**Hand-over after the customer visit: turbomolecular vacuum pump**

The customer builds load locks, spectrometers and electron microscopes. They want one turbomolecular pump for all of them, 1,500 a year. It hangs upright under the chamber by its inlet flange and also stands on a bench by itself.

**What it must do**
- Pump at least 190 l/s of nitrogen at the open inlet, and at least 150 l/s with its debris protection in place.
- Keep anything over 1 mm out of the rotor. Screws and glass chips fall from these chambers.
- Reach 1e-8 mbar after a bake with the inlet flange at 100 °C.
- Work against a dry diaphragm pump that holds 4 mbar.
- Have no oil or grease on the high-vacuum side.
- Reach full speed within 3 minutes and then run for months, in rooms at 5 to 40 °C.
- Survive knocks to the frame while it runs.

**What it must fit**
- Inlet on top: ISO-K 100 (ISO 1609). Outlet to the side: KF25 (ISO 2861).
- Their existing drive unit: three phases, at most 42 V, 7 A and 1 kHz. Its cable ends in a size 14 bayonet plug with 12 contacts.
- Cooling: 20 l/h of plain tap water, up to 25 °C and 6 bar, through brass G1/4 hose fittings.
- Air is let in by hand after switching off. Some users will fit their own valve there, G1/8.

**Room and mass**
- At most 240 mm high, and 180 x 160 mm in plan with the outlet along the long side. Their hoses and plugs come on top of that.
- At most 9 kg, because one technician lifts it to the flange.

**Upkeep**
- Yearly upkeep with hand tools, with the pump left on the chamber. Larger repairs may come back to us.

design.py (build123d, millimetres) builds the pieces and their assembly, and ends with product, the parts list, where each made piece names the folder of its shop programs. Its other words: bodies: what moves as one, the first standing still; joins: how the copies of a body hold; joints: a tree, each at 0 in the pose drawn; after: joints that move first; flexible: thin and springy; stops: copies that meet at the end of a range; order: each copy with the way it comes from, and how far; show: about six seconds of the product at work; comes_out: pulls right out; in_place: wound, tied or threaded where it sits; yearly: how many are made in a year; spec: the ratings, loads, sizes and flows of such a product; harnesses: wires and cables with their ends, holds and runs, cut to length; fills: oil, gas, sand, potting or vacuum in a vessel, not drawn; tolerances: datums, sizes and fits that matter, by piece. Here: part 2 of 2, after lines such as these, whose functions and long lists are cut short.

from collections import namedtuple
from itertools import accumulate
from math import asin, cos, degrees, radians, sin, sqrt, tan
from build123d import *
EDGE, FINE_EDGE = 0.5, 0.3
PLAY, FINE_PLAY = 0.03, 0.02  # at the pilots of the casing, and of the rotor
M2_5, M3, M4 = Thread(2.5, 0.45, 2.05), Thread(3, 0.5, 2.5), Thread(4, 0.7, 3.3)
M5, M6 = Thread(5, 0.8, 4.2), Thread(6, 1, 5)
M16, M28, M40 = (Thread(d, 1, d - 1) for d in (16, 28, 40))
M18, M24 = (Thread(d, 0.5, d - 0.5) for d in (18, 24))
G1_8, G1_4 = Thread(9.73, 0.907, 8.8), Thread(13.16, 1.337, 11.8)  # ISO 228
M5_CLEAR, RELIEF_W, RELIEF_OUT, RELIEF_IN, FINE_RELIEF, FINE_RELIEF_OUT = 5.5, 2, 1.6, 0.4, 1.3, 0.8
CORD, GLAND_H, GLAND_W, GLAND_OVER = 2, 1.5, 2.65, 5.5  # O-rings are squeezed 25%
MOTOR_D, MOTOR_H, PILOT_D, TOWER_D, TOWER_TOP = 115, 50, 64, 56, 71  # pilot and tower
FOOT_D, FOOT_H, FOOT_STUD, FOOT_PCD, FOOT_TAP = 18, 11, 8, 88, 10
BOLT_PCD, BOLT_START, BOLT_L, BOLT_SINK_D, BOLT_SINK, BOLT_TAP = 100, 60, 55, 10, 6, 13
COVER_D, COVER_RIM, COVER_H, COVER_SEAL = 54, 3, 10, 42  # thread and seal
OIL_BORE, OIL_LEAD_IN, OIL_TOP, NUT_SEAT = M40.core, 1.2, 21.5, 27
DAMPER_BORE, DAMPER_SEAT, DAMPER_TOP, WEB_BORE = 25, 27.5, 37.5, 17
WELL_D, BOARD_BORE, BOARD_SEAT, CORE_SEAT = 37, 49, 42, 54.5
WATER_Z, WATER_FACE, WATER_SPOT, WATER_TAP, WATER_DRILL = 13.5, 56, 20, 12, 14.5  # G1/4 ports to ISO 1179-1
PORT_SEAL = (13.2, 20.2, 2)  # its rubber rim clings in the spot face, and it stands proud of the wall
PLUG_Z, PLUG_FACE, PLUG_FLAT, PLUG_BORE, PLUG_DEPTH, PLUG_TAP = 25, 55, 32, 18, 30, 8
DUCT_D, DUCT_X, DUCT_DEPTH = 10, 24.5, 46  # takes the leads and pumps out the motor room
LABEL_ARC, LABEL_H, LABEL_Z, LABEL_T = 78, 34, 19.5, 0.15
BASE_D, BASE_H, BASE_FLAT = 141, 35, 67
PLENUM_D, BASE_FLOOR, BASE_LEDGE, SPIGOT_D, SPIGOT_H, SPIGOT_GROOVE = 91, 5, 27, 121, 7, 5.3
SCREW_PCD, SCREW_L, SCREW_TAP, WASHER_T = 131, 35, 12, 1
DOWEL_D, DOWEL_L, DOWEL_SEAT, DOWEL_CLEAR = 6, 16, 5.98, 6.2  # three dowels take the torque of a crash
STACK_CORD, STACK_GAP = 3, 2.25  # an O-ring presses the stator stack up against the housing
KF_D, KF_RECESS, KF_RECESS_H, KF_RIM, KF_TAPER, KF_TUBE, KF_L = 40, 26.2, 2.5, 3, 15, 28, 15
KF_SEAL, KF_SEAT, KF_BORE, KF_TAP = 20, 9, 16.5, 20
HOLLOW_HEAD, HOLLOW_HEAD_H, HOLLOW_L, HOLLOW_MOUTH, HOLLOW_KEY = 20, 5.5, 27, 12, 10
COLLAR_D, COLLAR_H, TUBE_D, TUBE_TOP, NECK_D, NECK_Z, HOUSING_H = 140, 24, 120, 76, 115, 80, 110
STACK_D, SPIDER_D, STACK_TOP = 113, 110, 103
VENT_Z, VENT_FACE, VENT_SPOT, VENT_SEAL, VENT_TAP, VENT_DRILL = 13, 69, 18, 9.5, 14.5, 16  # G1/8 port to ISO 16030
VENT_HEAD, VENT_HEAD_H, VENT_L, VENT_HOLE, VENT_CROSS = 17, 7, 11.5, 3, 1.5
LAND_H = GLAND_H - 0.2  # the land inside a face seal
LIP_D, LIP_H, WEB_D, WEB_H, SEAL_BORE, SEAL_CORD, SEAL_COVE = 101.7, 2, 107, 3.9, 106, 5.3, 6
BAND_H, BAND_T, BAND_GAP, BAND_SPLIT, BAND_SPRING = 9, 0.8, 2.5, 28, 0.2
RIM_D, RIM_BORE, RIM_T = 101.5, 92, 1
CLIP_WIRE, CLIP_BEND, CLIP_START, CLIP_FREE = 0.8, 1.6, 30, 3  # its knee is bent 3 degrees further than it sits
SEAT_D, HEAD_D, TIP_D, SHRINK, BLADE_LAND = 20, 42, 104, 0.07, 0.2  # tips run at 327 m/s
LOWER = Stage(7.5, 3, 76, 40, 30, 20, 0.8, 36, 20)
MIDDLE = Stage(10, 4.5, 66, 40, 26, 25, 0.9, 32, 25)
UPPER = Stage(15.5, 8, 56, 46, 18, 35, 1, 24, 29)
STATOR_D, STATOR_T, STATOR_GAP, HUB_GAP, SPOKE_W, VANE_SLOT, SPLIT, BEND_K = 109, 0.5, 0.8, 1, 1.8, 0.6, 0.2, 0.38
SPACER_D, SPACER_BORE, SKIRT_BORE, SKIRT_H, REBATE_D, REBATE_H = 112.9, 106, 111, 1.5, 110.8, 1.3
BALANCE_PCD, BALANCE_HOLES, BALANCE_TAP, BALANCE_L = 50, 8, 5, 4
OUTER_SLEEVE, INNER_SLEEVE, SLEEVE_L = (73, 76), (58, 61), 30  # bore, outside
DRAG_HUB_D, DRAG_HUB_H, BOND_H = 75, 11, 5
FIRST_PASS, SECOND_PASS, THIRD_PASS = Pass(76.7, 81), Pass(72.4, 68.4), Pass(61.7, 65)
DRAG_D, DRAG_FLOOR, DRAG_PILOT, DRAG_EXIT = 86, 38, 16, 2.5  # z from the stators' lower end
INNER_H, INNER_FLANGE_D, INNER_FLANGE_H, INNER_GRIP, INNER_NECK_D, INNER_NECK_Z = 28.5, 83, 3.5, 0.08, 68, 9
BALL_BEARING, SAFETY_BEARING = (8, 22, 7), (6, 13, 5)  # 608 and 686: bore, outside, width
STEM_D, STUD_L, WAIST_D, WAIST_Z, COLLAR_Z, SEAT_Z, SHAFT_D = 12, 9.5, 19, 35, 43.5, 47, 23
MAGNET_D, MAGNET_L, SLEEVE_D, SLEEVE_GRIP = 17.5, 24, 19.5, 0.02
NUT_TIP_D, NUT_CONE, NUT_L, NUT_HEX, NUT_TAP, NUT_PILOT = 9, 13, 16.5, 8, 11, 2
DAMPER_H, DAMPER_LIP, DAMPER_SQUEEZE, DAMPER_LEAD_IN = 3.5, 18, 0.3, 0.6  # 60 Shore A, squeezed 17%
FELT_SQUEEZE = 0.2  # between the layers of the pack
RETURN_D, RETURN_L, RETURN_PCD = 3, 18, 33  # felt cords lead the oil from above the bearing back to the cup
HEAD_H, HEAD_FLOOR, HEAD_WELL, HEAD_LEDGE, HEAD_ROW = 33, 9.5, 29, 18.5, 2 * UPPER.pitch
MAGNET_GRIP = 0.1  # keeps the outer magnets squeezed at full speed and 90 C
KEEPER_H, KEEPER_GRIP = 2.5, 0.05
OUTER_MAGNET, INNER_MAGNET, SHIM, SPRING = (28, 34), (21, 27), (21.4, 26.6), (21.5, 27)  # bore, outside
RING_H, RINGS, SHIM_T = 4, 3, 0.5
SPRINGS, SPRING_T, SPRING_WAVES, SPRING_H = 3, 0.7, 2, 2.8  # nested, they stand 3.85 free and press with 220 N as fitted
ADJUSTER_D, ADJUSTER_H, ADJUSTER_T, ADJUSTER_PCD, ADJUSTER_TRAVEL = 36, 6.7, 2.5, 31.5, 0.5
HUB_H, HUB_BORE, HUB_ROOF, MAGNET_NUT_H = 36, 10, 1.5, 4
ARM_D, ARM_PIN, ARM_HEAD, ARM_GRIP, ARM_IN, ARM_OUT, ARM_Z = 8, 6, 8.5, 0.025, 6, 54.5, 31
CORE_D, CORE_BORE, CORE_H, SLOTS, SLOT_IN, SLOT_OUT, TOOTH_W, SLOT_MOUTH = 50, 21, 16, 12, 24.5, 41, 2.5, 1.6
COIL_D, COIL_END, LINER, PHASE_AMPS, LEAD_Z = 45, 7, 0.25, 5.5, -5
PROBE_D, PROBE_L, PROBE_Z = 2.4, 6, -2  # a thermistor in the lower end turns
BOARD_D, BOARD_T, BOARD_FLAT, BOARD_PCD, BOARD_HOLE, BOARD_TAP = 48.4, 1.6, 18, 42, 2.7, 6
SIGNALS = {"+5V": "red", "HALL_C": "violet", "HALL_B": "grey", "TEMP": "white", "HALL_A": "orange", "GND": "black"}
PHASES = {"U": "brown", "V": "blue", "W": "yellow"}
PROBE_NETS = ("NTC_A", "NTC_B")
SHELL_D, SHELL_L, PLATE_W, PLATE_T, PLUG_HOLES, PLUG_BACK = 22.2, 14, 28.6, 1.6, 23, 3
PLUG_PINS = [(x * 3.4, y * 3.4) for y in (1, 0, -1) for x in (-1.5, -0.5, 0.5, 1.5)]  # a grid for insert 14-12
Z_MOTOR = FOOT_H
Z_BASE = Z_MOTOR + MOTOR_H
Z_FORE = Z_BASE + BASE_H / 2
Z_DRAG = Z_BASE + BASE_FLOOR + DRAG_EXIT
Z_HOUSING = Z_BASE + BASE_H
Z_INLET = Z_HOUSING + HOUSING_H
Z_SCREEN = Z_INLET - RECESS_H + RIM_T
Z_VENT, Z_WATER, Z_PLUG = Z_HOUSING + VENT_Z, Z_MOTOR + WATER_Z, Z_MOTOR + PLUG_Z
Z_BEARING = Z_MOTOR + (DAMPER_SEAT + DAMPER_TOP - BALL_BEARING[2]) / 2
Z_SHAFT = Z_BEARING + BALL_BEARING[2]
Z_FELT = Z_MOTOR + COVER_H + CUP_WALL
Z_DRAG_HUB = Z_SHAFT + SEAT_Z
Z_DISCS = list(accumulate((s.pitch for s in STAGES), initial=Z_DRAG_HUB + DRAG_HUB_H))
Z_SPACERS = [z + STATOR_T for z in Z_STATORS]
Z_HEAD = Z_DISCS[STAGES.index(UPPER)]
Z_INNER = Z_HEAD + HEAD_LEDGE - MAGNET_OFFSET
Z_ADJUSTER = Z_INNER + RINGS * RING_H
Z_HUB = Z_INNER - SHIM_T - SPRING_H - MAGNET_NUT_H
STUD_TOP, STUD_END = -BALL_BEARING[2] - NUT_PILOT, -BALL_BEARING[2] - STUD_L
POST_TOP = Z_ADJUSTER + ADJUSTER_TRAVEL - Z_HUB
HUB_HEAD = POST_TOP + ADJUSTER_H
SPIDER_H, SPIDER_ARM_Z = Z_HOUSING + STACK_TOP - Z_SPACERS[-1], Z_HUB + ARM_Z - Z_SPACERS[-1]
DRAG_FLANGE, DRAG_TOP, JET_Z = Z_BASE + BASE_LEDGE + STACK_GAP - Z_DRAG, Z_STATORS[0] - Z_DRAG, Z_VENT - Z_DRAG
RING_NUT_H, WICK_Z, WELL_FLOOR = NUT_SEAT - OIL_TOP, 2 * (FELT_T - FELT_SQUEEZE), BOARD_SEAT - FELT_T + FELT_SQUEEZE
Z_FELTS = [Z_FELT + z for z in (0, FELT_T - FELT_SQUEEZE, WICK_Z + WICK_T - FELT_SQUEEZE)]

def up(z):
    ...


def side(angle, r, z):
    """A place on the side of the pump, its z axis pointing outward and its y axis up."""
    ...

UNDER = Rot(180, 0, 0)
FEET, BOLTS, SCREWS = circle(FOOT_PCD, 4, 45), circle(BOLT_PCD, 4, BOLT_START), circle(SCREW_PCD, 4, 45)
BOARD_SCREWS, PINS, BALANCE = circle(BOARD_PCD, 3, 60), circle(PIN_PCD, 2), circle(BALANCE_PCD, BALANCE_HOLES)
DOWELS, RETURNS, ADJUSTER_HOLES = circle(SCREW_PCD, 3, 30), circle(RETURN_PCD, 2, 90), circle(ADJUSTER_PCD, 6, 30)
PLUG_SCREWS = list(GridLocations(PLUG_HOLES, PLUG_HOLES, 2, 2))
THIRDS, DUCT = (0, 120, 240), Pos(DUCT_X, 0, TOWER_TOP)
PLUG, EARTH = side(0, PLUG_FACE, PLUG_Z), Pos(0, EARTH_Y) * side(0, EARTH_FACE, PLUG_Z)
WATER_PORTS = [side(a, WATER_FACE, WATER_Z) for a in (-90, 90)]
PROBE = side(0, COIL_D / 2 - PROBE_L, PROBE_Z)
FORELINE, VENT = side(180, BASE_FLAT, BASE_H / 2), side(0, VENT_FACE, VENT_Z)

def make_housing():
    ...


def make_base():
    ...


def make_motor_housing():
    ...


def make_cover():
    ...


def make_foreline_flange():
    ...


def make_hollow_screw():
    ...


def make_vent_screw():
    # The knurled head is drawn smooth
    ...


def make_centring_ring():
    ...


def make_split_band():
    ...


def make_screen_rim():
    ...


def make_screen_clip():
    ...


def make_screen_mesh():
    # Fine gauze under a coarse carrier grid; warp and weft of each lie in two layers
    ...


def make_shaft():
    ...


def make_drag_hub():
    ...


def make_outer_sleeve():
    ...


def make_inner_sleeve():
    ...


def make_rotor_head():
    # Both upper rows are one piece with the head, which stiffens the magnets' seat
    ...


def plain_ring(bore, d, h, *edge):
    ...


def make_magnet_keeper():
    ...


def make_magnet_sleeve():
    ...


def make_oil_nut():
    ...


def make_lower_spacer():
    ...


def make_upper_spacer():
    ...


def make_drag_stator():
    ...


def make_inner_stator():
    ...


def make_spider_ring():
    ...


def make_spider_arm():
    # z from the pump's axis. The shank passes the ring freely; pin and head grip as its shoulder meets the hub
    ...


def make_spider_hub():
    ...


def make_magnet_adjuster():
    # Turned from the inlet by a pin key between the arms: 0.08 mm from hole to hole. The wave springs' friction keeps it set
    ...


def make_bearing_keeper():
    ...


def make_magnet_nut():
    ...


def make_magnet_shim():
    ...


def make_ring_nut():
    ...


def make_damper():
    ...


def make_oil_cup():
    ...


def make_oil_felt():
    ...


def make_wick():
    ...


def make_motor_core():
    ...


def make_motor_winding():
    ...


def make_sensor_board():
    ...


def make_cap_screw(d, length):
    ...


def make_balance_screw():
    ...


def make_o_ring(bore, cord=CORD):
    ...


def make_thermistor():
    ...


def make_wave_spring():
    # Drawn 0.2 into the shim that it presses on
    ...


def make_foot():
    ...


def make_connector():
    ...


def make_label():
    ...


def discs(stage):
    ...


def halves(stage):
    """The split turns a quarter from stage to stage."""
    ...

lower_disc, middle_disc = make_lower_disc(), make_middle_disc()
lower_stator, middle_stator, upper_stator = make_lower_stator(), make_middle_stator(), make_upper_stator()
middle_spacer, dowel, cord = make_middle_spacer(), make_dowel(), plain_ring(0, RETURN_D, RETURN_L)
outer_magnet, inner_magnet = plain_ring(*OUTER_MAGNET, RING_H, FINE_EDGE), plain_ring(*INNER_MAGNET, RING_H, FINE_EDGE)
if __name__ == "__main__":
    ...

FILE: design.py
    screw, bolt = make_cap_screw(M5.d, SCREW_L), make_cap_screw(M5.d, BOLT_L)
    plug_screw, board_screw = make_cap_screw(M3.d, PLUG_TAP), make_cap_screw(M2_5.d, BOARD_TAP)
    washer, port_seal = plain_ring(5.3, 9, WASHER_T), plain_ring(*PORT_SEAL)
    foot, arm, clip, felt, damper = make_foot(), make_spider_arm(), make_screen_clip(), make_oil_felt(), make_damper()
    balance_screw, wave_spring = make_balance_screw(), make_wave_spring()
    plug, foreline, vent = up(Z_MOTOR) * PLUG, up(Z_BASE) * FORELINE, up(Z_HOUSING) * VENT
    in_gland = up(-GLAND_H / 2)
    assembly = Compound(children=[
        up(Z_MOTOR) * make_motor_housing(),  # Motor housing-1
        up(Z_BASE) * make_base(),  # Base-1
        up(Z_BASE + GLAND_H / 2) * make_o_ring(PILOT_D),  # Base O-ring-1
        *[up(Z_MOTOR + BOLT_SINK) * at * UNDER * bolt for at in BOLTS],  # Base screw
        *[up(Z_HOUSING - DOWEL_L / 2) * at * dowel for at in DOWELS],  # Dowel
        up(Z_HOUSING) * make_housing(),  # Housing-1
        up(Z_HOUSING - SPIGOT_GROOVE + GLAND_W / 2) * make_o_ring(SPIGOT_D - 2 * GLAND_H),  # Housing O-ring-1
        *[up(Z_HOUSING + COLLAR_H) * at * washer for at in SCREWS],  # Washer
        *[up(Z_HOUSING + COLLAR_H + WASHER_T) * at * screw for at in SCREWS],  # Housing screw
        *[at * foot for at in FEET],  # Foot
        up(Z_MOTOR) * make_cover(),  # Cover-1
        up(Z_MOTOR + COVER_RIM + GLAND_H / 2) * make_o_ring(COVER_SEAL),  # Cover O-ring-1
        foreline * make_foreline_flange(),  # Foreline flange-1
        foreline * in_gland * make_o_ring(KF_SEAL),  # Foreline O-ring-1
        foreline * up(KF_SEAT) * make_hollow_screw(),  # Hollow screw-1
        vent * make_vent_screw(),  # Vent screw-1
        vent * in_gland * make_o_ring(VENT_SEAL),  # Vent O-ring-1
        *[up(Z_MOTOR) * at * port_seal for at in WATER_PORTS],  # Port seal
        up(Z_MOTOR + LABEL_Z) * make_label(),  # Label-1
        plug * make_connector(),  # Connector-1
        plug * in_gland * make_o_ring(PLUG_BORE),  # Connector O-ring-1
        *[plug * up(PLATE_T) * at * plug_screw for at in PLUG_SCREWS],  # Connector screw
        up(Z_MOTOR + BOARD_SEAT) * make_sensor_board(),  # Sensor board-1
        *[up(Z_MOTOR + BOARD_SEAT + BOARD_T) * at * board_screw for at in BOARD_SCREWS],  # Board screw
        up(Z_MOTOR + CORE_SEAT) * make_motor_core(),  # Motor core-1
        up(Z_MOTOR + CORE_SEAT) * make_motor_winding(),  # Motor winding-1
        up(Z_MOTOR + CORE_SEAT) * PROBE * make_thermistor(),  # Thermistor-1
        up(Z_BEARING) * plain_ring(BALL_BEARING[0], 12.5, BALL_BEARING[2]),  # Bearing inner ring-1
        up(Z_BEARING) * plain_ring(13, *BALL_BEARING[1:], FINE_EDGE),  # Bearing outer ring-1
        up(Z_MOTOR + DAMPER_TOP) * UNDER * damper,  # Damper-1
        up(Z_MOTOR + DAMPER_SEAT) * damper,  # Damper-2
        up(Z_MOTOR + NUT_SEAT) * plain_ring(DAMPER_LIP, DAMPER_BORE - 0.1, DAMPER_SEAT - NUT_SEAT),  # Damper washer-1
        up(Z_MOTOR + OIL_TOP) * make_ring_nut(),  # Ring nut-1
        up(Z_MOTOR + COVER_H) * make_oil_cup(),  # Oil cup-1
        *[up(z) * felt for z in [*Z_FELTS, Z_MOTOR + WELL_FLOOR]],  # Oil felt
        *[up(Z_MOTOR + WELL_FLOOR + FELT_SQUEEZE - RETURN_L) * at * cord for at in RETURNS],  # Return cord
        up(Z_FELT + WICK_Z) * make_wick(),  # Wick-1
        up(Z_SHAFT) * make_shaft(),  # Shaft-1
        up(Z_BEARING) * make_oil_nut(),  # Oil nut-1
        up(Z_SHAFT + WAIST_Z - MAGNET_L) * plain_ring(STEM_D, MAGNET_D, MAGNET_L, FINE_EDGE),  # Motor magnet-1
        up(Z_SHAFT + WAIST_Z - MAGNET_L) * make_magnet_sleeve(),  # Magnet sleeve-1
        up(Z_DRAG_HUB) * make_drag_hub(),  # Drag hub-1
        up(Z_DRAG_HUB + 2 * BOND_H - SLEEVE_L) * make_outer_sleeve(),  # Outer sleeve-1
        up(Z_DRAG_HUB + BOND_H - SLEEVE_L) * make_inner_sleeve(),  # Inner sleeve-1
        *[at * lower_disc for at in discs(LOWER)],  # Lower disc
        *[at * middle_disc for at in discs(MIDDLE)],  # Middle disc
        *[face * at * balance_screw for face in (up(Z_DISCS[-1]), up(Z_DRAG_HUB) * UNDER) for at in BALANCE[:4:3]],  # Balance screw
        up(Z_HEAD) * make_rotor_head(),  # Rotor head-1
        *[up(Z_HEAD + HEAD_LEDGE + k * RING_H) * outer_magnet for k in range(RINGS)],  # Outer magnet
        up(Z_HEAD + HEAD_LEDGE + RINGS * RING_H) * make_magnet_keeper(),  # Magnet keeper-1
        up(Z_DRAG) * make_drag_stator(),  # Drag stator-1
        up(Z_DRAG) * make_inner_stator(),  # Inner stator-1
        up(Z_BASE + BASE_LEDGE + STACK_GAP / 2) * make_o_ring(PLENUM_D, STACK_CORD),  # Stack O-ring-1
        *[at * lower_stator for at in halves(LOWER)],  # Lower stator
        *[at * middle_stator for at in halves(MIDDLE)],  # Middle stator
        *[at * upper_stator for at in halves(UPPER)],  # Upper stator
        up(Z_SPACERS[0]) * make_lower_spacer(),  # Lower spacer-1
        *[up(z) * middle_spacer for z in Z_SPACERS[1:-2]],  # Middle spacer
        up(Z_SPACERS[-2]) * make_upper_spacer(),  # Upper spacer-1
        up(Z_SPACERS[-1]) * make_spider_ring(),  # Spider ring-1
        *[side(a, 0, Z_HUB + ARM_Z) * arm for a in THIRDS],  # Spider arm
        up(Z_HUB) * make_spider_hub(),  # Spider hub-1
        up(Z_HUB + KEEPER_H) * plain_ring(*SAFETY_BEARING, FINE_EDGE),  # Safety bearing-1
        up(Z_HUB) * make_bearing_keeper(),  # Bearing keeper-1
        up(Z_ADJUSTER) * make_magnet_adjuster(),  # Magnet adjuster-1
        *[up(Z_INNER + k * RING_H) * inner_magnet for k in range(RINGS)],  # Inner magnet
        up(Z_INNER - SHIM_T) * make_magnet_shim(),  # Magnet shim-1
        *[up(Z_HUB + MAGNET_NUT_H + k * SPRING_T) * wave_spring for k in range(SPRINGS)],  # Wave spring
        up(Z_HUB) * make_magnet_nut(),  # Magnet nut-1
        up(Z_SCREEN - RIM_T) * make_screen_rim(),  # Screen rim-1
        up(Z_SCREEN) * make_screen_mesh(),  # Screen mesh-1
        *[up(Z_SCREEN + CLIP_WIRE / 2) * Rot(0, 0, CLIP_START + a) * clip for a in THIRDS],  # Screen clip
        up(Z_INLET) * make_centring_ring(),  # Centring ring-1
        up(Z_INLET + WEB_H / 2) * make_o_ring(SEAL_BORE, SEAL_CORD),  # Inlet O-ring-1
        up(Z_SCREEN + CLIP_WIRE) * Rot(0, 0, BAND_SPLIT) * make_split_band(),  # Split band-1
    ])


# ---- The product
AL, AL_STRONG, AL_SHEET = "aluminium 6061-T6", "aluminium 2618", "aluminium 5052-H32"
WOUND = "filament-wound GRP"
STAINLESS, STAINLESS_FREE = "stainless steel 304L", "stainless steel 303"
TOP, BELOW, LEFT, RIGHT = [0, 0, 1], [0, 0, -1], [-1, 0, 0], [1, 0, 0]


def made(name, material, finish=None, **more):
    look = finish or ("aluminium" if "aluminium" in material else "stainless steel")
    return {name: {"folder": name.lower().replace(" ", "_"), "material": material, "finish": look, **more}}


def threaded(thread, male, start, end):
    return {"male": male, "d": thread.d, "pitch": thread.pitch, "from": list(start.position), "to": list(end.position)}


def o_ring(bore, cord=CORD):
    return {"bought": f"ORING {bore:g}x{cord}", "material": "rubber FKM", "finish": "black rubber"}


def magnet(name, grams):
    return {"bought": name, "finish": "nickel", "grams": grams}


def copies(name, count):
    return [f"{name}-{k + 1}" for k in range(count)]


def put(names, way, travel):
    return {"put": [names] if isinstance(names, str) else names, "from": way, "travel": travel}


def outward(angle):
    return [round(cos(radians(angle)), 6), round(sin(radians(angle)), 6), 0]


def lay(half, angle):
    """A stator half slides in between two blade rows and drops into its nest."""
    return {"put": [half], "path": [[0, 0, STATOR_T], [75 * v for v in outward(angle)]]}


def fit(d, z, size, **more):
    return {"at": [0, d / 2, z], "size": size, **more}


def centred(d, z, size):
    """A fit in the chain that lines up the bearings and the drag gaps."""
    return fit(d, z, size, position=0.03)


def level(d, z):
    """A face in the chain that sets the blade gaps."""
    return {"at": [0, d / 2, z], "place": 0.02}


def held(d, *features, z=0, pilot=None):
    """Close sizes of a piece, from the face that it seats on and the fit that centres it."""
    pilots = [pilot] if pilot else []
    return {"datums": [[0, d / 2, z], *[p["at"] for p in pilots]], "features": [*pilots, *features]}


def arm_holes(d, r, z):
    return [{"at": list(side(a, r, z).position), "d": d, "size": "H6", "position": 0.05} for a in THIRDS]


def solder_cups(nets, pins):
    """The harness end on the vacuum side of the connector."""
    cups = [Vector(PLUG_FACE - PLUG_BACK, PLUG_PINS[k][0], Z_PLUG + PLUG_PINS[k][1]) for k in pins]
    return {"on": "Connector-1", "by": "solder", "at": list(sum(cups, Vector()) / len(cups)), "out": LEFT, "amps": 7.5,
            "pins": {net: list(cup) for net, cup in zip(nets, cups)}}


def slack(start):
    """A turn of spare wire behind the connector, so that it is soldered outside its bore."""
    turn = [radians(start + 90 * k) for k in range(5)]
    return [[DUCT_X + 5 + 4 * k, 6.5 * sin(a), Z_PLUG + 6.5 * cos(a)] for k, a in enumerate(turn)]


PACK = ["Drag hub-1", *copies("Lower disc", 2), *copies("Middle disc", 3), "Rotor head-1"]
ON_HEAD = [*copies("Outer magnet", RINGS), "Magnet keeper-1"]
SLEEVES, WEIGHTS = ["Inner sleeve-1", "Outer sleeve-1"], copies("Balance screw", 4)
HALVES = copies("Lower stator", 2) + copies("Middle stator", 6) + copies("Upper stator", 4)
SPACERS = ["Lower spacer-1", *copies("Middle spacer", 3), "Upper spacer-1", "@spider"]
ON_POST = ["Magnet adjuster-1", *copies("Inner magnet", RINGS)[::-1], "Magnet shim-1", *copies("Wave spring", SPRINGS)[::-1],
           "Magnet nut-1"]
OIL_PACK = ["Oil felt-1", "Oil felt-2", "Wick-1", "Oil felt-3"]

product = {
    "name": "Turbomolecular vacuum pump",
    "yearly": 1500,
    "pieces": {
        **made("Housing", AL, threads=[threaded(G1_8, False, VENT * up(-GLAND_H), VENT * up(STACK_D / 2 - VENT_FACE))]),
        **made("Base", AL, "#d3d8d0 paint", inside="aluminium",
               threads=[threaded(M16, False, FORELINE * up(-GLAND_H), FORELINE * up(-KF_TAP))]),
        **made("Motor housing", "bronze CuSn12", "nickel",  # metal under the plating
               threads=[threaded(M40, False, up(COVER_RIM + GLAND_H), up(COVER_H)),
                        threaded(M28, False, up(OIL_TOP), up(NUT_SEAT - RELIEF_W))]),
        **made("Cover", AL, "nickel", threads=[threaded(M40, True, up(COVER_RIM + LAND_H + RELIEF_W), up(COVER_H))]),
        **made("Foreline flange", AL),
        **made("Hollow screw", STAINLESS_FREE, threads=[threaded(M16, True, up(-RELIEF_W), up(-HOLLOW_L))]),
        **made("Vent screw", AL, "black anodised aluminium", threads=[threaded(G1_8, True, up(-LAND_H - RELIEF_W), up(-VENT_L))]),
        **made("Centring ring", AL),
        **made("Split band", "phosphor bronze", "phosphor bronze", flexible=True),
        **made("Screen rim", STAINLESS),
        **made("Screen clip", "stainless spring steel 301", flexible=True),
        **made("Shaft", "stainless steel 17-4PH", threads=[threaded(M6, True, up(STUD_TOP - RELIEF_W), up(STUD_END))]),
        **made("Oil nut", STAINLESS_FREE, threads=[threaded(M6, False, up(-NUT_PILOT - EDGE), up(-NUT_TAP))]),
        **made("Magnet sleeve", "titanium grade 5"),
        **made("Drag hub", AL_STRONG), **made("Rotor head", AL_STRONG), **made("Magnet keeper", AL_STRONG),
        **made("Lower disc", AL_STRONG), **made("Middle disc", AL_STRONG),
        **made("Outer sleeve", WOUND, "black plastic"), **made("Inner sleeve", WOUND, "black plastic"),
        **made("Lower stator", AL_SHEET), **made("Middle stator", AL_SHEET), **made("Upper stator", AL_SHEET),
        **made("Lower spacer", AL), **made("Middle spacer", AL), **made("Upper spacer", AL),
        **made("Drag stator", AL), **made("Inner stator", AL),
        **made("Spider ring", AL), **made("Spider arm", AL),
        **made("Spider hub", STAINLESS, threads=[threaded(M18, True, up(0), up(MAGNET_NUT_H - FINE_RELIEF)),
                                                 threaded(M24, True, up(POST_TOP), up(HUB_HEAD - FINE_RELIEF))]),
        **made("Magnet adjuster", AL, threads=[threaded(M24, False, up(0), up(ADJUSTER_H))]),
        **made("Magnet nut", AL, threads=[threaded(M18, False, up(0), up(MAGNET_NUT_H))]),
        **made("Magnet shim", STAINLESS), **made("Bearing keeper", AL_STRONG),
        **made("Ring nut", STAINLESS_FREE, threads=[threaded(M28, True, up(0), up(RING_NUT_H))]),
        **made("Damper", "rubber FKM", "black rubber"),
        **made("Oil cup", "PPS-GF40", "black plastic"),
        **made("Oil felt", "felt", "white felt"), **made("Wick", "felt", "white felt"),
        **made("Motor core", "electrical steel NO20", "steel"),
        **made("Motor winding", "copper winding", "copper"),
        **made("Sensor board", "FR4", "green plastic"),
        "Screen mesh": {"bought": "domed wire gauze 94, 0.65 opening, on a grid of 5", "material": "stainless steel 304",
                        "finish": "stainless steel", "grams": 10},
        **{name: {"bought": "hybrid ball bearing 608, Si3N4 balls, open, P4, PAI cage, 90000 rpm in oil",
                  "material": "bearing steel 100Cr6", "finish": "steel"} for name in ("Bearing inner ring", "Bearing outer ring")},
        "Safety bearing": {"bought": "hybrid ball bearing 686, 6x13x5, Si3N4 balls, full complement, dry, 60000 rpm at touchdown",
                           "material": "stainless steel 440C", "finish": "steel"},
        "Outer magnet": magnet("SmCo ring magnet 34x28x4, axial, ground to k5", 10),
        "Inner magnet": magnet("NdFeB ring magnet 27x21x4, axial, ground, 150 C grade", 7),
        "Motor magnet": magnet("SmCo ring magnet 17.5x12x24, diametral, ground to k5", 26),
        "Wave spring": {"bought": "wave washer 27x21.5x0.7, two waves, spring temper, free height 2.45, 73 N at 1.4",
                        "material": "stainless spring steel 301", "finish": "stainless steel", "flexible": True},
        "Thermistor": {"bought": "NTC bead 10k, 2.4x6, 200 C, with PTFE leads", "finish": "black plastic", "grams": 0.2},
        "Return cord": {"bought": f"felt wick cord {RETURN_D}x{RETURN_L}", "material": "felt", "finish": "white felt"},
        "Damper washer": {"bought": "DIN 988 shim ring 18x25x0.5", "material": "stainless steel 304", "finish": "stainless steel"},
        "Dowel": {"bought": f"ISO2338 {DOWEL_D}x{DOWEL_L}", "finish": "stainless steel"},
        "Housing screw": {"bought": f"ISO4762 M5x{SCREW_L}", "finish": "stainless steel"},
        "Base screw": {"bought": f"ISO4762 M5x{BOLT_L}", "finish": "stainless steel"},
        "Connector screw": {"bought": f"ISO4762 M3x{PLUG_TAP}", "finish": "stainless steel"},
        "Board screw": {"bought": f"ISO4762 M2.5x{BOARD_TAP}", "finish": "stainless steel"},
        "Balance screw": {"bought": f"ISO4026 M3x{BALANCE_L}", "finish": "stainless steel"},
        "Washer": {"bought": "ISO 7092 small washer M5", "material": "stainless steel 304", "finish": "stainless steel"},
        "Inlet O-ring": o_ring(SEAL_BORE, SEAL_CORD), "Housing O-ring": o_ring(SPIGOT_D - 2 * GLAND_H),
        "Base O-ring": o_ring(PILOT_D), "Cover O-ring": o_ring(COVER_SEAL), "Foreline O-ring": o_ring(KF_SEAL),
        "Vent O-ring": o_ring(VENT_SEAL), "Connector O-ring": o_ring(PLUG_BORE), "Stack O-ring": o_ring(PLENUM_D, STACK_CORD),
        "Port seal": {"bought": "sealing washer G1/4", "material": "rubber NBR", "finish": "black rubber", "grams": 0.3},
        "Foot": {"bought": "rubber buffer 18x11 with M5 stud", "material": "rubber", "finish": "black rubber", "grams": 7,
                 "threads": [threaded(M5, True, up(FOOT_H), up(FOOT_H + FOOT_STUD))]},
        "Connector": {"bought": "hermetic bayonet receptacle, shell 14, 12 pins, 7.5 A", "finish": "nickel", "grams": 25},
        "Label": {"bought": "self-adhesive polyester label 78x34", "finish": "#d8d4bc plastic", "grams": 0.5},
    },
    "bodies": {
        "frame": ["Motor housing-1"],
        "rotor": ["Shaft-1", "Oil nut-1", "Bearing inner ring-1", "Motor magnet-1", "Magnet sleeve-1", *PACK, *ON_HEAD,
                  *SLEEVES, *WEIGHTS],
        "vent screw": ["Vent screw-1", "Vent O-ring-1"],
    },
    "joins": [
        *[[name, "Shaft-1", "press"] for name in PACK],  # shrunk
        *[[name, "Rotor head-1", "press"] for name in ON_HEAD],  # shrunk
        ["Magnet sleeve-1", "Motor magnet-1", "press"], ["Inner stator-1", "Drag stator-1", "press"],  # shrunk
        ["Motor magnet-1", "Shaft-1", "glue"], *[[name, "Drag hub-1", "glue"] for name in SLEEVES],
        ["Oil nut-1", "Shaft-1", "glue"],  # thread lock
        *[[name, "Rotor head-1", "glue"] for name in WEIGHTS[:2]],  # locked with vacuum epoxy
        *[[name, "Drag hub-1", "glue"] for name in WEIGHTS[2:]],
        *[[name, "Base-1", "press"] for name in copies("Dowel", 3)],
        ["Thermistor-1", "Motor winding-1", "glue"],
        ["Motor core-1", "Motor housing-1", "glue"],
        ["Motor winding-1", "Motor core-1", "glue"],  # impregnated in its slots
        *[[name, seat, "press"] for name in copies("Spider arm", 3) for seat in ("Spider hub-1", "Spider ring-1")],
        ["Bearing keeper-1", "Spider hub-1", "press"],
        *[[name, "Oil cup-1", "press"] for name in OIL_PACK],
        *[[name, "Motor housing-1", "glue"] for name in ["Ring nut-1", *copies("Board screw", 3)]],  # thread lock
        *[[name, "Screen rim-1", "weld"] for name in ["Screen mesh-1", *copies("Screen clip", 3)]],  # spot welds
        *[[name, "Housing-1", "snap"] for name in copies("Screen clip", 3)],
        ["Split band-1", "Centring ring-1", "clamp"],  # springs outward against the bore
        ["Centring ring-1", "Housing-1", "rests"],
        ["Label-1", "Motor housing-1", "glue"],
        *[[name, "Motor housing-1", "press"] for name in copies("Port seal", 2)],  # they seal under the user's fittings
    ],
    "joints": [
        {"name": "spin", "type": "hinge", "on": "frame", "moves": "rotor", "at": [0, 0, Z_BEARING], "axis": BELOW},
        {"name": "vent", "type": "screw", "on": "frame", "moves": "vent screw", "at": [VENT_FACE, 0, Z_VENT], "axis": RIGHT,
         "pitch": G1_8.pitch, "range": [0, 3960], "comes_out": True},
    ],
    "stops": [{"joint": "vent", "at": 0, "between": ["Vent screw-1", "Housing-1"]}],
    "fills": [{"in": "Oil cup-1", "of": "diester vacuum oil", "litres": 0.005}],  # soaked into the felts before the cup goes in
    "order": [
        put("Motor housing-1", TOP, 10),
        put("Oil felt-4", TOP, 40), put("Sensor board-1", TOP, 40), put(copies("Board screw", 3), TOP, 45),
        {"group": "motor", "steps": [
            {"put": ["Motor core-1"]}, {"put": ["Motor winding-1"], "in_place": "wound"}, put("Thermistor-1", RIGHT, 10)]},
        put("@motor", TOP, 35),
        put("Connector O-ring-1", RIGHT, 10), put("Connector-1", RIGHT, 15), put(copies("Connector screw", 4), RIGHT, 20),
        {"group": "bearing", "steps": [
            {"put": ["Bearing inner ring-1", "Bearing outer ring-1"]}, put("Damper-1", TOP, 10), put("Damper-2", BELOW, 10)]},
        put("@bearing", BELOW, 45), put("Damper washer-1", BELOW, 35), put("Ring nut-1", BELOW, 35),
        {"group": "base", "steps": [{"put": ["Base-1"]}, put(copies("Dowel", 3), TOP, 15)]},
        put("Base O-ring-1", TOP, 30), put("@base", TOP, 30), put(copies("Base screw", 4), BELOW, 65),
        put("Foreline O-ring-1", LEFT, 10), put("Foreline flange-1", LEFT, 10), put("Hollow screw-1", LEFT, 30),
        {"group": "drag stators", "steps": [{"put": ["Drag stator-1"]}, put("Inner stator-1", BELOW, 35)]},  # the outer at 120 C
        put("Stack O-ring-1", TOP, 20), put("@drag stators", TOP, 45),
        # Rotor pieces are shrunk at 200 C, the ageing heat of 2618. The magnets enter on one arbor, at -80 C
        {"group": "head", "steps": [{"put": ["Rotor head-1"]}, *[put(name, TOP, 20) for name in ON_HEAD]]},
        # The sleeve goes on at 350 C, before the magnet is magnetised and bonded
        {"group": "motor magnet", "steps": [{"put": ["Motor magnet-1"]}, put("Magnet sleeve-1", TOP, 30)]},
        {"group": "rotor", "steps": [
            {"put": ["Drag hub-1"]}, *[put(name, TOP, 20) for name in [*PACK[1:-1], "@head"]],
            put("Shaft-1", BELOW, 90),  # from liquid nitrogen through the whole hot pack in one stroke, with 0.04 of play
            put("@motor magnet", BELOW, 60), *[put(name, BELOW, 75) for name in SLEEVES],
            # The whole rotor, with its oil nut on trial, is balanced in two planes; the screws are ground to weight
            put(WEIGHTS[:2], TOP, 15), put(WEIGHTS[2:], BELOW, 35)]},
        put("@rotor", TOP, 90), put("Oil nut-1", BELOW, 35),
        {"group": "spider", "steps": [
            {"put": ["Spider hub-1"]}, put("Spider ring-1", TOP, 40),
            *[put(name, outward(a), 55) for name, a in zip(copies("Spider arm", 3), THIRDS)],
            put("Safety bearing-1", BELOW, 10), put("Bearing keeper-1", BELOW, 10), *[put(name, BELOW, 30) for name in ON_POST]]},
        *[step for k, name in enumerate(SPACERS) for step in (
            lay(HALVES[2 * k], 90 * k + 90), lay(HALVES[2 * k + 1], 90 * k + 270), put(name, TOP, 100))],
        {"group": "housing", "steps": [{"put": ["Housing-1"]}, put("Housing O-ring-1", BELOW, 10)]},
        put("@housing", TOP, 115),
        *[{"put": [f"{name}-{k + 1}"], "path": [[0, 0, SCREW_L + 5], list(at.position)]}
          for k, at in enumerate(SCREWS) for name in ("Washer", "Housing screw")],
        {"group": "oil cup", "steps": [{"put": ["Oil cup-1"]}, *[put(name, TOP, 15) for name in OIL_PACK]]},
        put(copies("Return cord", 2), BELOW, 45),
        put("@oil cup", BELOW, 30), put("Cover O-ring-1", BELOW, 10), put("Cover-1", BELOW, 15), put(copies("Foot", 4), BELOW, 12),
        put("Vent O-ring-1", RIGHT, 10), put("Vent screw-1", RIGHT, 15),
        put("Port seal-1", outward(-90), 10), put("Port seal-2", outward(90), 10), put("Label-1", LEFT, 30),
        {"group": "screen", "steps": [
            {"put": ["Screen rim-1"]}, put("Screen mesh-1", TOP, 10), put(copies("Screen clip", 3), TOP, 10)]},
        put("@screen", TOP, 15), put("Centring ring-1", TOP, 15), put("Inlet O-ring-1", TOP, 15), put("Split band-1", TOP, 15),
    ],
    "harnesses": [
        {"name": "Sensors", "after": "Board screw-3",
         "ends": {"board": {"board": "Sensor board-1", "ref": "J1"}, "out": solder_cups(SIGNALS, (4, 8, 9, 10, 11, 7))},
         "runs": [["board", 94, [DUCT_X - 2, 0, Z_PLUG + 6], *slack(180), "out"]],
         "wires": [[net, f"board.{k}", f"out.{net}", f"AWG28 PTFE {colour}", 0.03] for k, (net, colour) in enumerate(SIGNALS.items(), 1)]},
        {"name": "Motor", "after": "@motor",
         "ends": {"coil": {"on": "Motor winding-1", "by": "lead", "at": [COIL_D / 2, 0, Z_MOTOR + CORE_SEAT + LEAD_Z], "out": [1, 0, -1],
                           "row": [0, 1, 0], "pitch": 1.6},
                  "out": solder_cups(PHASES, (0, 1, 2))},
         "runs": [["coil", 87, [DUCT_X + 2.5, 0, Z_PLUG + 12], *slack(60), "out"]],
         "wires": [[net, f"coil.{k}", f"out.{net}", f"AWG20 PTFE {colour}", PHASE_AMPS] for k, (net, colour) in enumerate(PHASES.items(), 1)]},
        {"name": "Winding heat", "after": "@motor",
         "ends": {"probe": {"on": "Thermistor-1", "by": "lead", "at": [COIL_D / 2, 0, Z_MOTOR + CORE_SEAT + PROBE_Z], "out": RIGHT,
                            "row": [0, 1, 0], "pitch": 0.9},
                  "out": solder_cups(PROBE_NETS, (5, 6))},
         "runs": [["probe", 92, [DUCT_X + 2, 3, Z_PLUG + 14], *slack(300), "out"]],
         "wires": [[net, f"probe.{k}", f"out.{net}", "AWG30 PTFE white", 0.001] for k, net in enumerate(PROBE_NETS, 1)]},
    ],
    "tolerances": {
        "Motor housing": held(PILOT_D + 20, centred(DAMPER_BORE, DAMPER_TOP - 5, "H8"), centred(CORE_D, CORE_SEAT + 8, "H7"),
                              level(DAMPER_BORE - 4, DAMPER_TOP), z=MOTOR_H, pilot=fit(PILOT_D - PLAY, MOTOR_H + 3, "h6")),
        "Base": held(PILOT_D + 20, centred(PLENUM_D, BASE_LEDGE - 2, "H7"), centred(SPIGOT_D, BASE_H - 4, "H7"),
                     level(SCREW_PCD, BASE_H), level(SPACER_BORE, BASE_LEDGE), pilot=fit(PILOT_D, 3, "H7")),
        "Housing": held(SCREW_PCD, centred(SPIDER_D, STACK_TOP - 8, "H7"), fit(STACK_D, TUBE_TOP / 2, "H8"),
                        level(TIP_D, STACK_TOP), pilot=fit(SPIGOT_D - PLAY, -1.5, "h6")),
        "Drag stator": held(SPACER_BORE + 2, centred(FIRST_PASS.d, DRAG_FLOOR / 2, "H8"), centred(INNER_FLANGE_D, 2, "H7"),
                            level(TIP_D, DRAG_FLANGE), z=DRAG_TOP, pilot=fit(PLENUM_D - PLAY, DRAG_PILOT + 2, "h6")),
        "Inner stator": held(FIRST_PASS.d, centred(SECOND_PASS.d, 18, "h8"), centred(THIRD_PASS.d, 18, "H8"),
                             z=INNER_FLANGE_H, pilot=fit(INNER_FLANGE_D + INNER_GRIP, 2, "js6")),
        "Shaft": held(STEM_D - 2, fit(BALL_BEARING[0], -3, "js5"), fit(STEM_D - FINE_PLAY, WAIST_Z / 2, "h5"),
                      fit(SEAT_D + SHRINK, SEAT_Z + 30, "h5"), level(SHAFT_D - 1, SEAT_Z)),
        "Oil nut": held(STEM_D - 2, fit(BALL_BEARING[0] + FINE_PLAY, -1.5, "JS7")),
        "Drag hub": held(SHAFT_D, centred(INNER_SLEEVE[0] - PLAY, BOND_H / 2, "h6"), centred(OUTER_SLEEVE[0] - PLAY, 1.5 * BOND_H, "h6"),
                         level(SHAFT_D, DRAG_HUB_H), pilot=fit(SEAT_D, 5, "JS6")),
        **{f"{name} sleeve": held((bore + d) / 2, centred(d, SLEEVE_L / 2, "h9"), pilot=fit(bore, SLEEVE_L / 2, "H9"))
           for name, (bore, d) in (("Outer", OUTER_SLEEVE), ("Inner", INNER_SLEEVE))},
        **{f"{name} disc": held(s.hub - 1, fit(SEAT_D, 3, "JS6"), level(s.hub - 1, s.pitch))
           for name, s in (("Lower", LOWER), ("Middle", MIDDLE))},
        "Rotor head": held(HEAD_WELL, fit(SEAT_D, 5, "JS6"), fit(OUTER_MAGNET[1] - MAGNET_GRIP, HEAD_LEDGE + 6, [-0.016, 0]),
                           level(HEAD_WELL + 2, HEAD_LEDGE)),
        "Magnet keeper": held(HEAD_WELL + 2, fit(OUTER_MAGNET[1], 1.5, "js7")),
        "Magnet sleeve": held(MAGNET_D + 1, fit(MAGNET_D - SLEEVE_GRIP, MAGNET_L / 2, "H6")),

        "Bearing keeper": held(HUB_BORE + 1.5, fit(SAFETY_BEARING[1] + KEEPER_GRIP, 1, "js6")),
        "Spider hub": held(M18.d + 1, fit(SAFETY_BEARING[1], 3, "H6"), *arm_holes(ARM_PIN, HUB_BORE, ARM_Z),
                           z=MAGNET_NUT_H, pilot=fit(INNER_MAGNET[0] - PLAY, POST_TOP - 6, "h7")),
        "Spider arm": held(ARM_PIN + 1, fit(ARM_PIN + ARM_GRIP, ARM_IN + 3, "js6"), fit(ARM_HEAD + ARM_GRIP, ARM_OUT - 2, "js6"),
                           z=INNER_MAGNET[1] / 2),
        "Spider ring": held(TIP_D, level(SPACER_BORE + 2, 0), *arm_holes(ARM_HEAD, SPACER_BORE / 2, SPIDER_ARM_Z),
                            z=SPIDER_H, pilot=fit(SPIDER_D - PLAY, SPIDER_ARM_Z, "h6")),
        **{f"{name} spacer": held(SPACER_BORE + 2, level(SPACER_BORE + 2, s.pitch - STATOR_T))
           for name, s in (("Lower", LOWER), ("Middle", MIDDLE), ("Upper", UPPER))},
        "together": [["Spider ring", "Spider hub"]],
    },
    "show": [{"move": {"spin": 1440}, "seconds": 4, "steady": True}, {"move": {"vent": 1080}, "seconds": 1},
             {"move": {"vent": 0}, "seconds": 1}],
    "spec": {
        "mates": [["Housing-1", "ISO-K100 flange", [0, 0, Z_INLET], TOP], ["Centring ring-1", "ISO100 ring"],
                  ["Foreline flange-1", "KF25 flange", [-BASE_FLAT - KF_L, 0, Z_FORE], LEFT],
                  ["Motor housing-1", "G1/4"], ["Housing-1", "G1/8"]],
        "vacuum": ["Housing-1", "Base-1", "Motor housing-1", "Cover-1", "Foreline flange-1", "Vent screw-1", "Connector-1"],
        "wetted": ["Motor housing-1"], "size": [None, BASE_D, None],
        "mbar": 1e-8, "bake_c": 100,  # both at the inlet flange only
        "range_c": [5, 40], "rpm": 60000, "volts": 42, "watts": 200, "grams": 8000,  # speed and run-up power
        "hot": {"Motor winding-1": 70},  # no heater, but the limit at which the drive unit trips
        "flows": [
            {"of": "vacuum", "in": [0, 30, Z_INLET - 7], "out": [-BASE_FLAT - KF_SEAT, 0, Z_FORE]},
            {"of": "air", "in": [VENT_FACE + 0.5, VENT_HEAD / 2 + 0.2, Z_VENT], "out": [STACK_D / 2 + 0.5, 0, Z_VENT],
             "open": {"vent": 1080}, "shut": {"vent": 0}},
            {"of": "water", "bar": 6, "in": [0, 2 - WATER_FACE, Z_WATER], "out": [0, WATER_FACE - 2, Z_WATER], "bore": 4},
        ],
    },
}
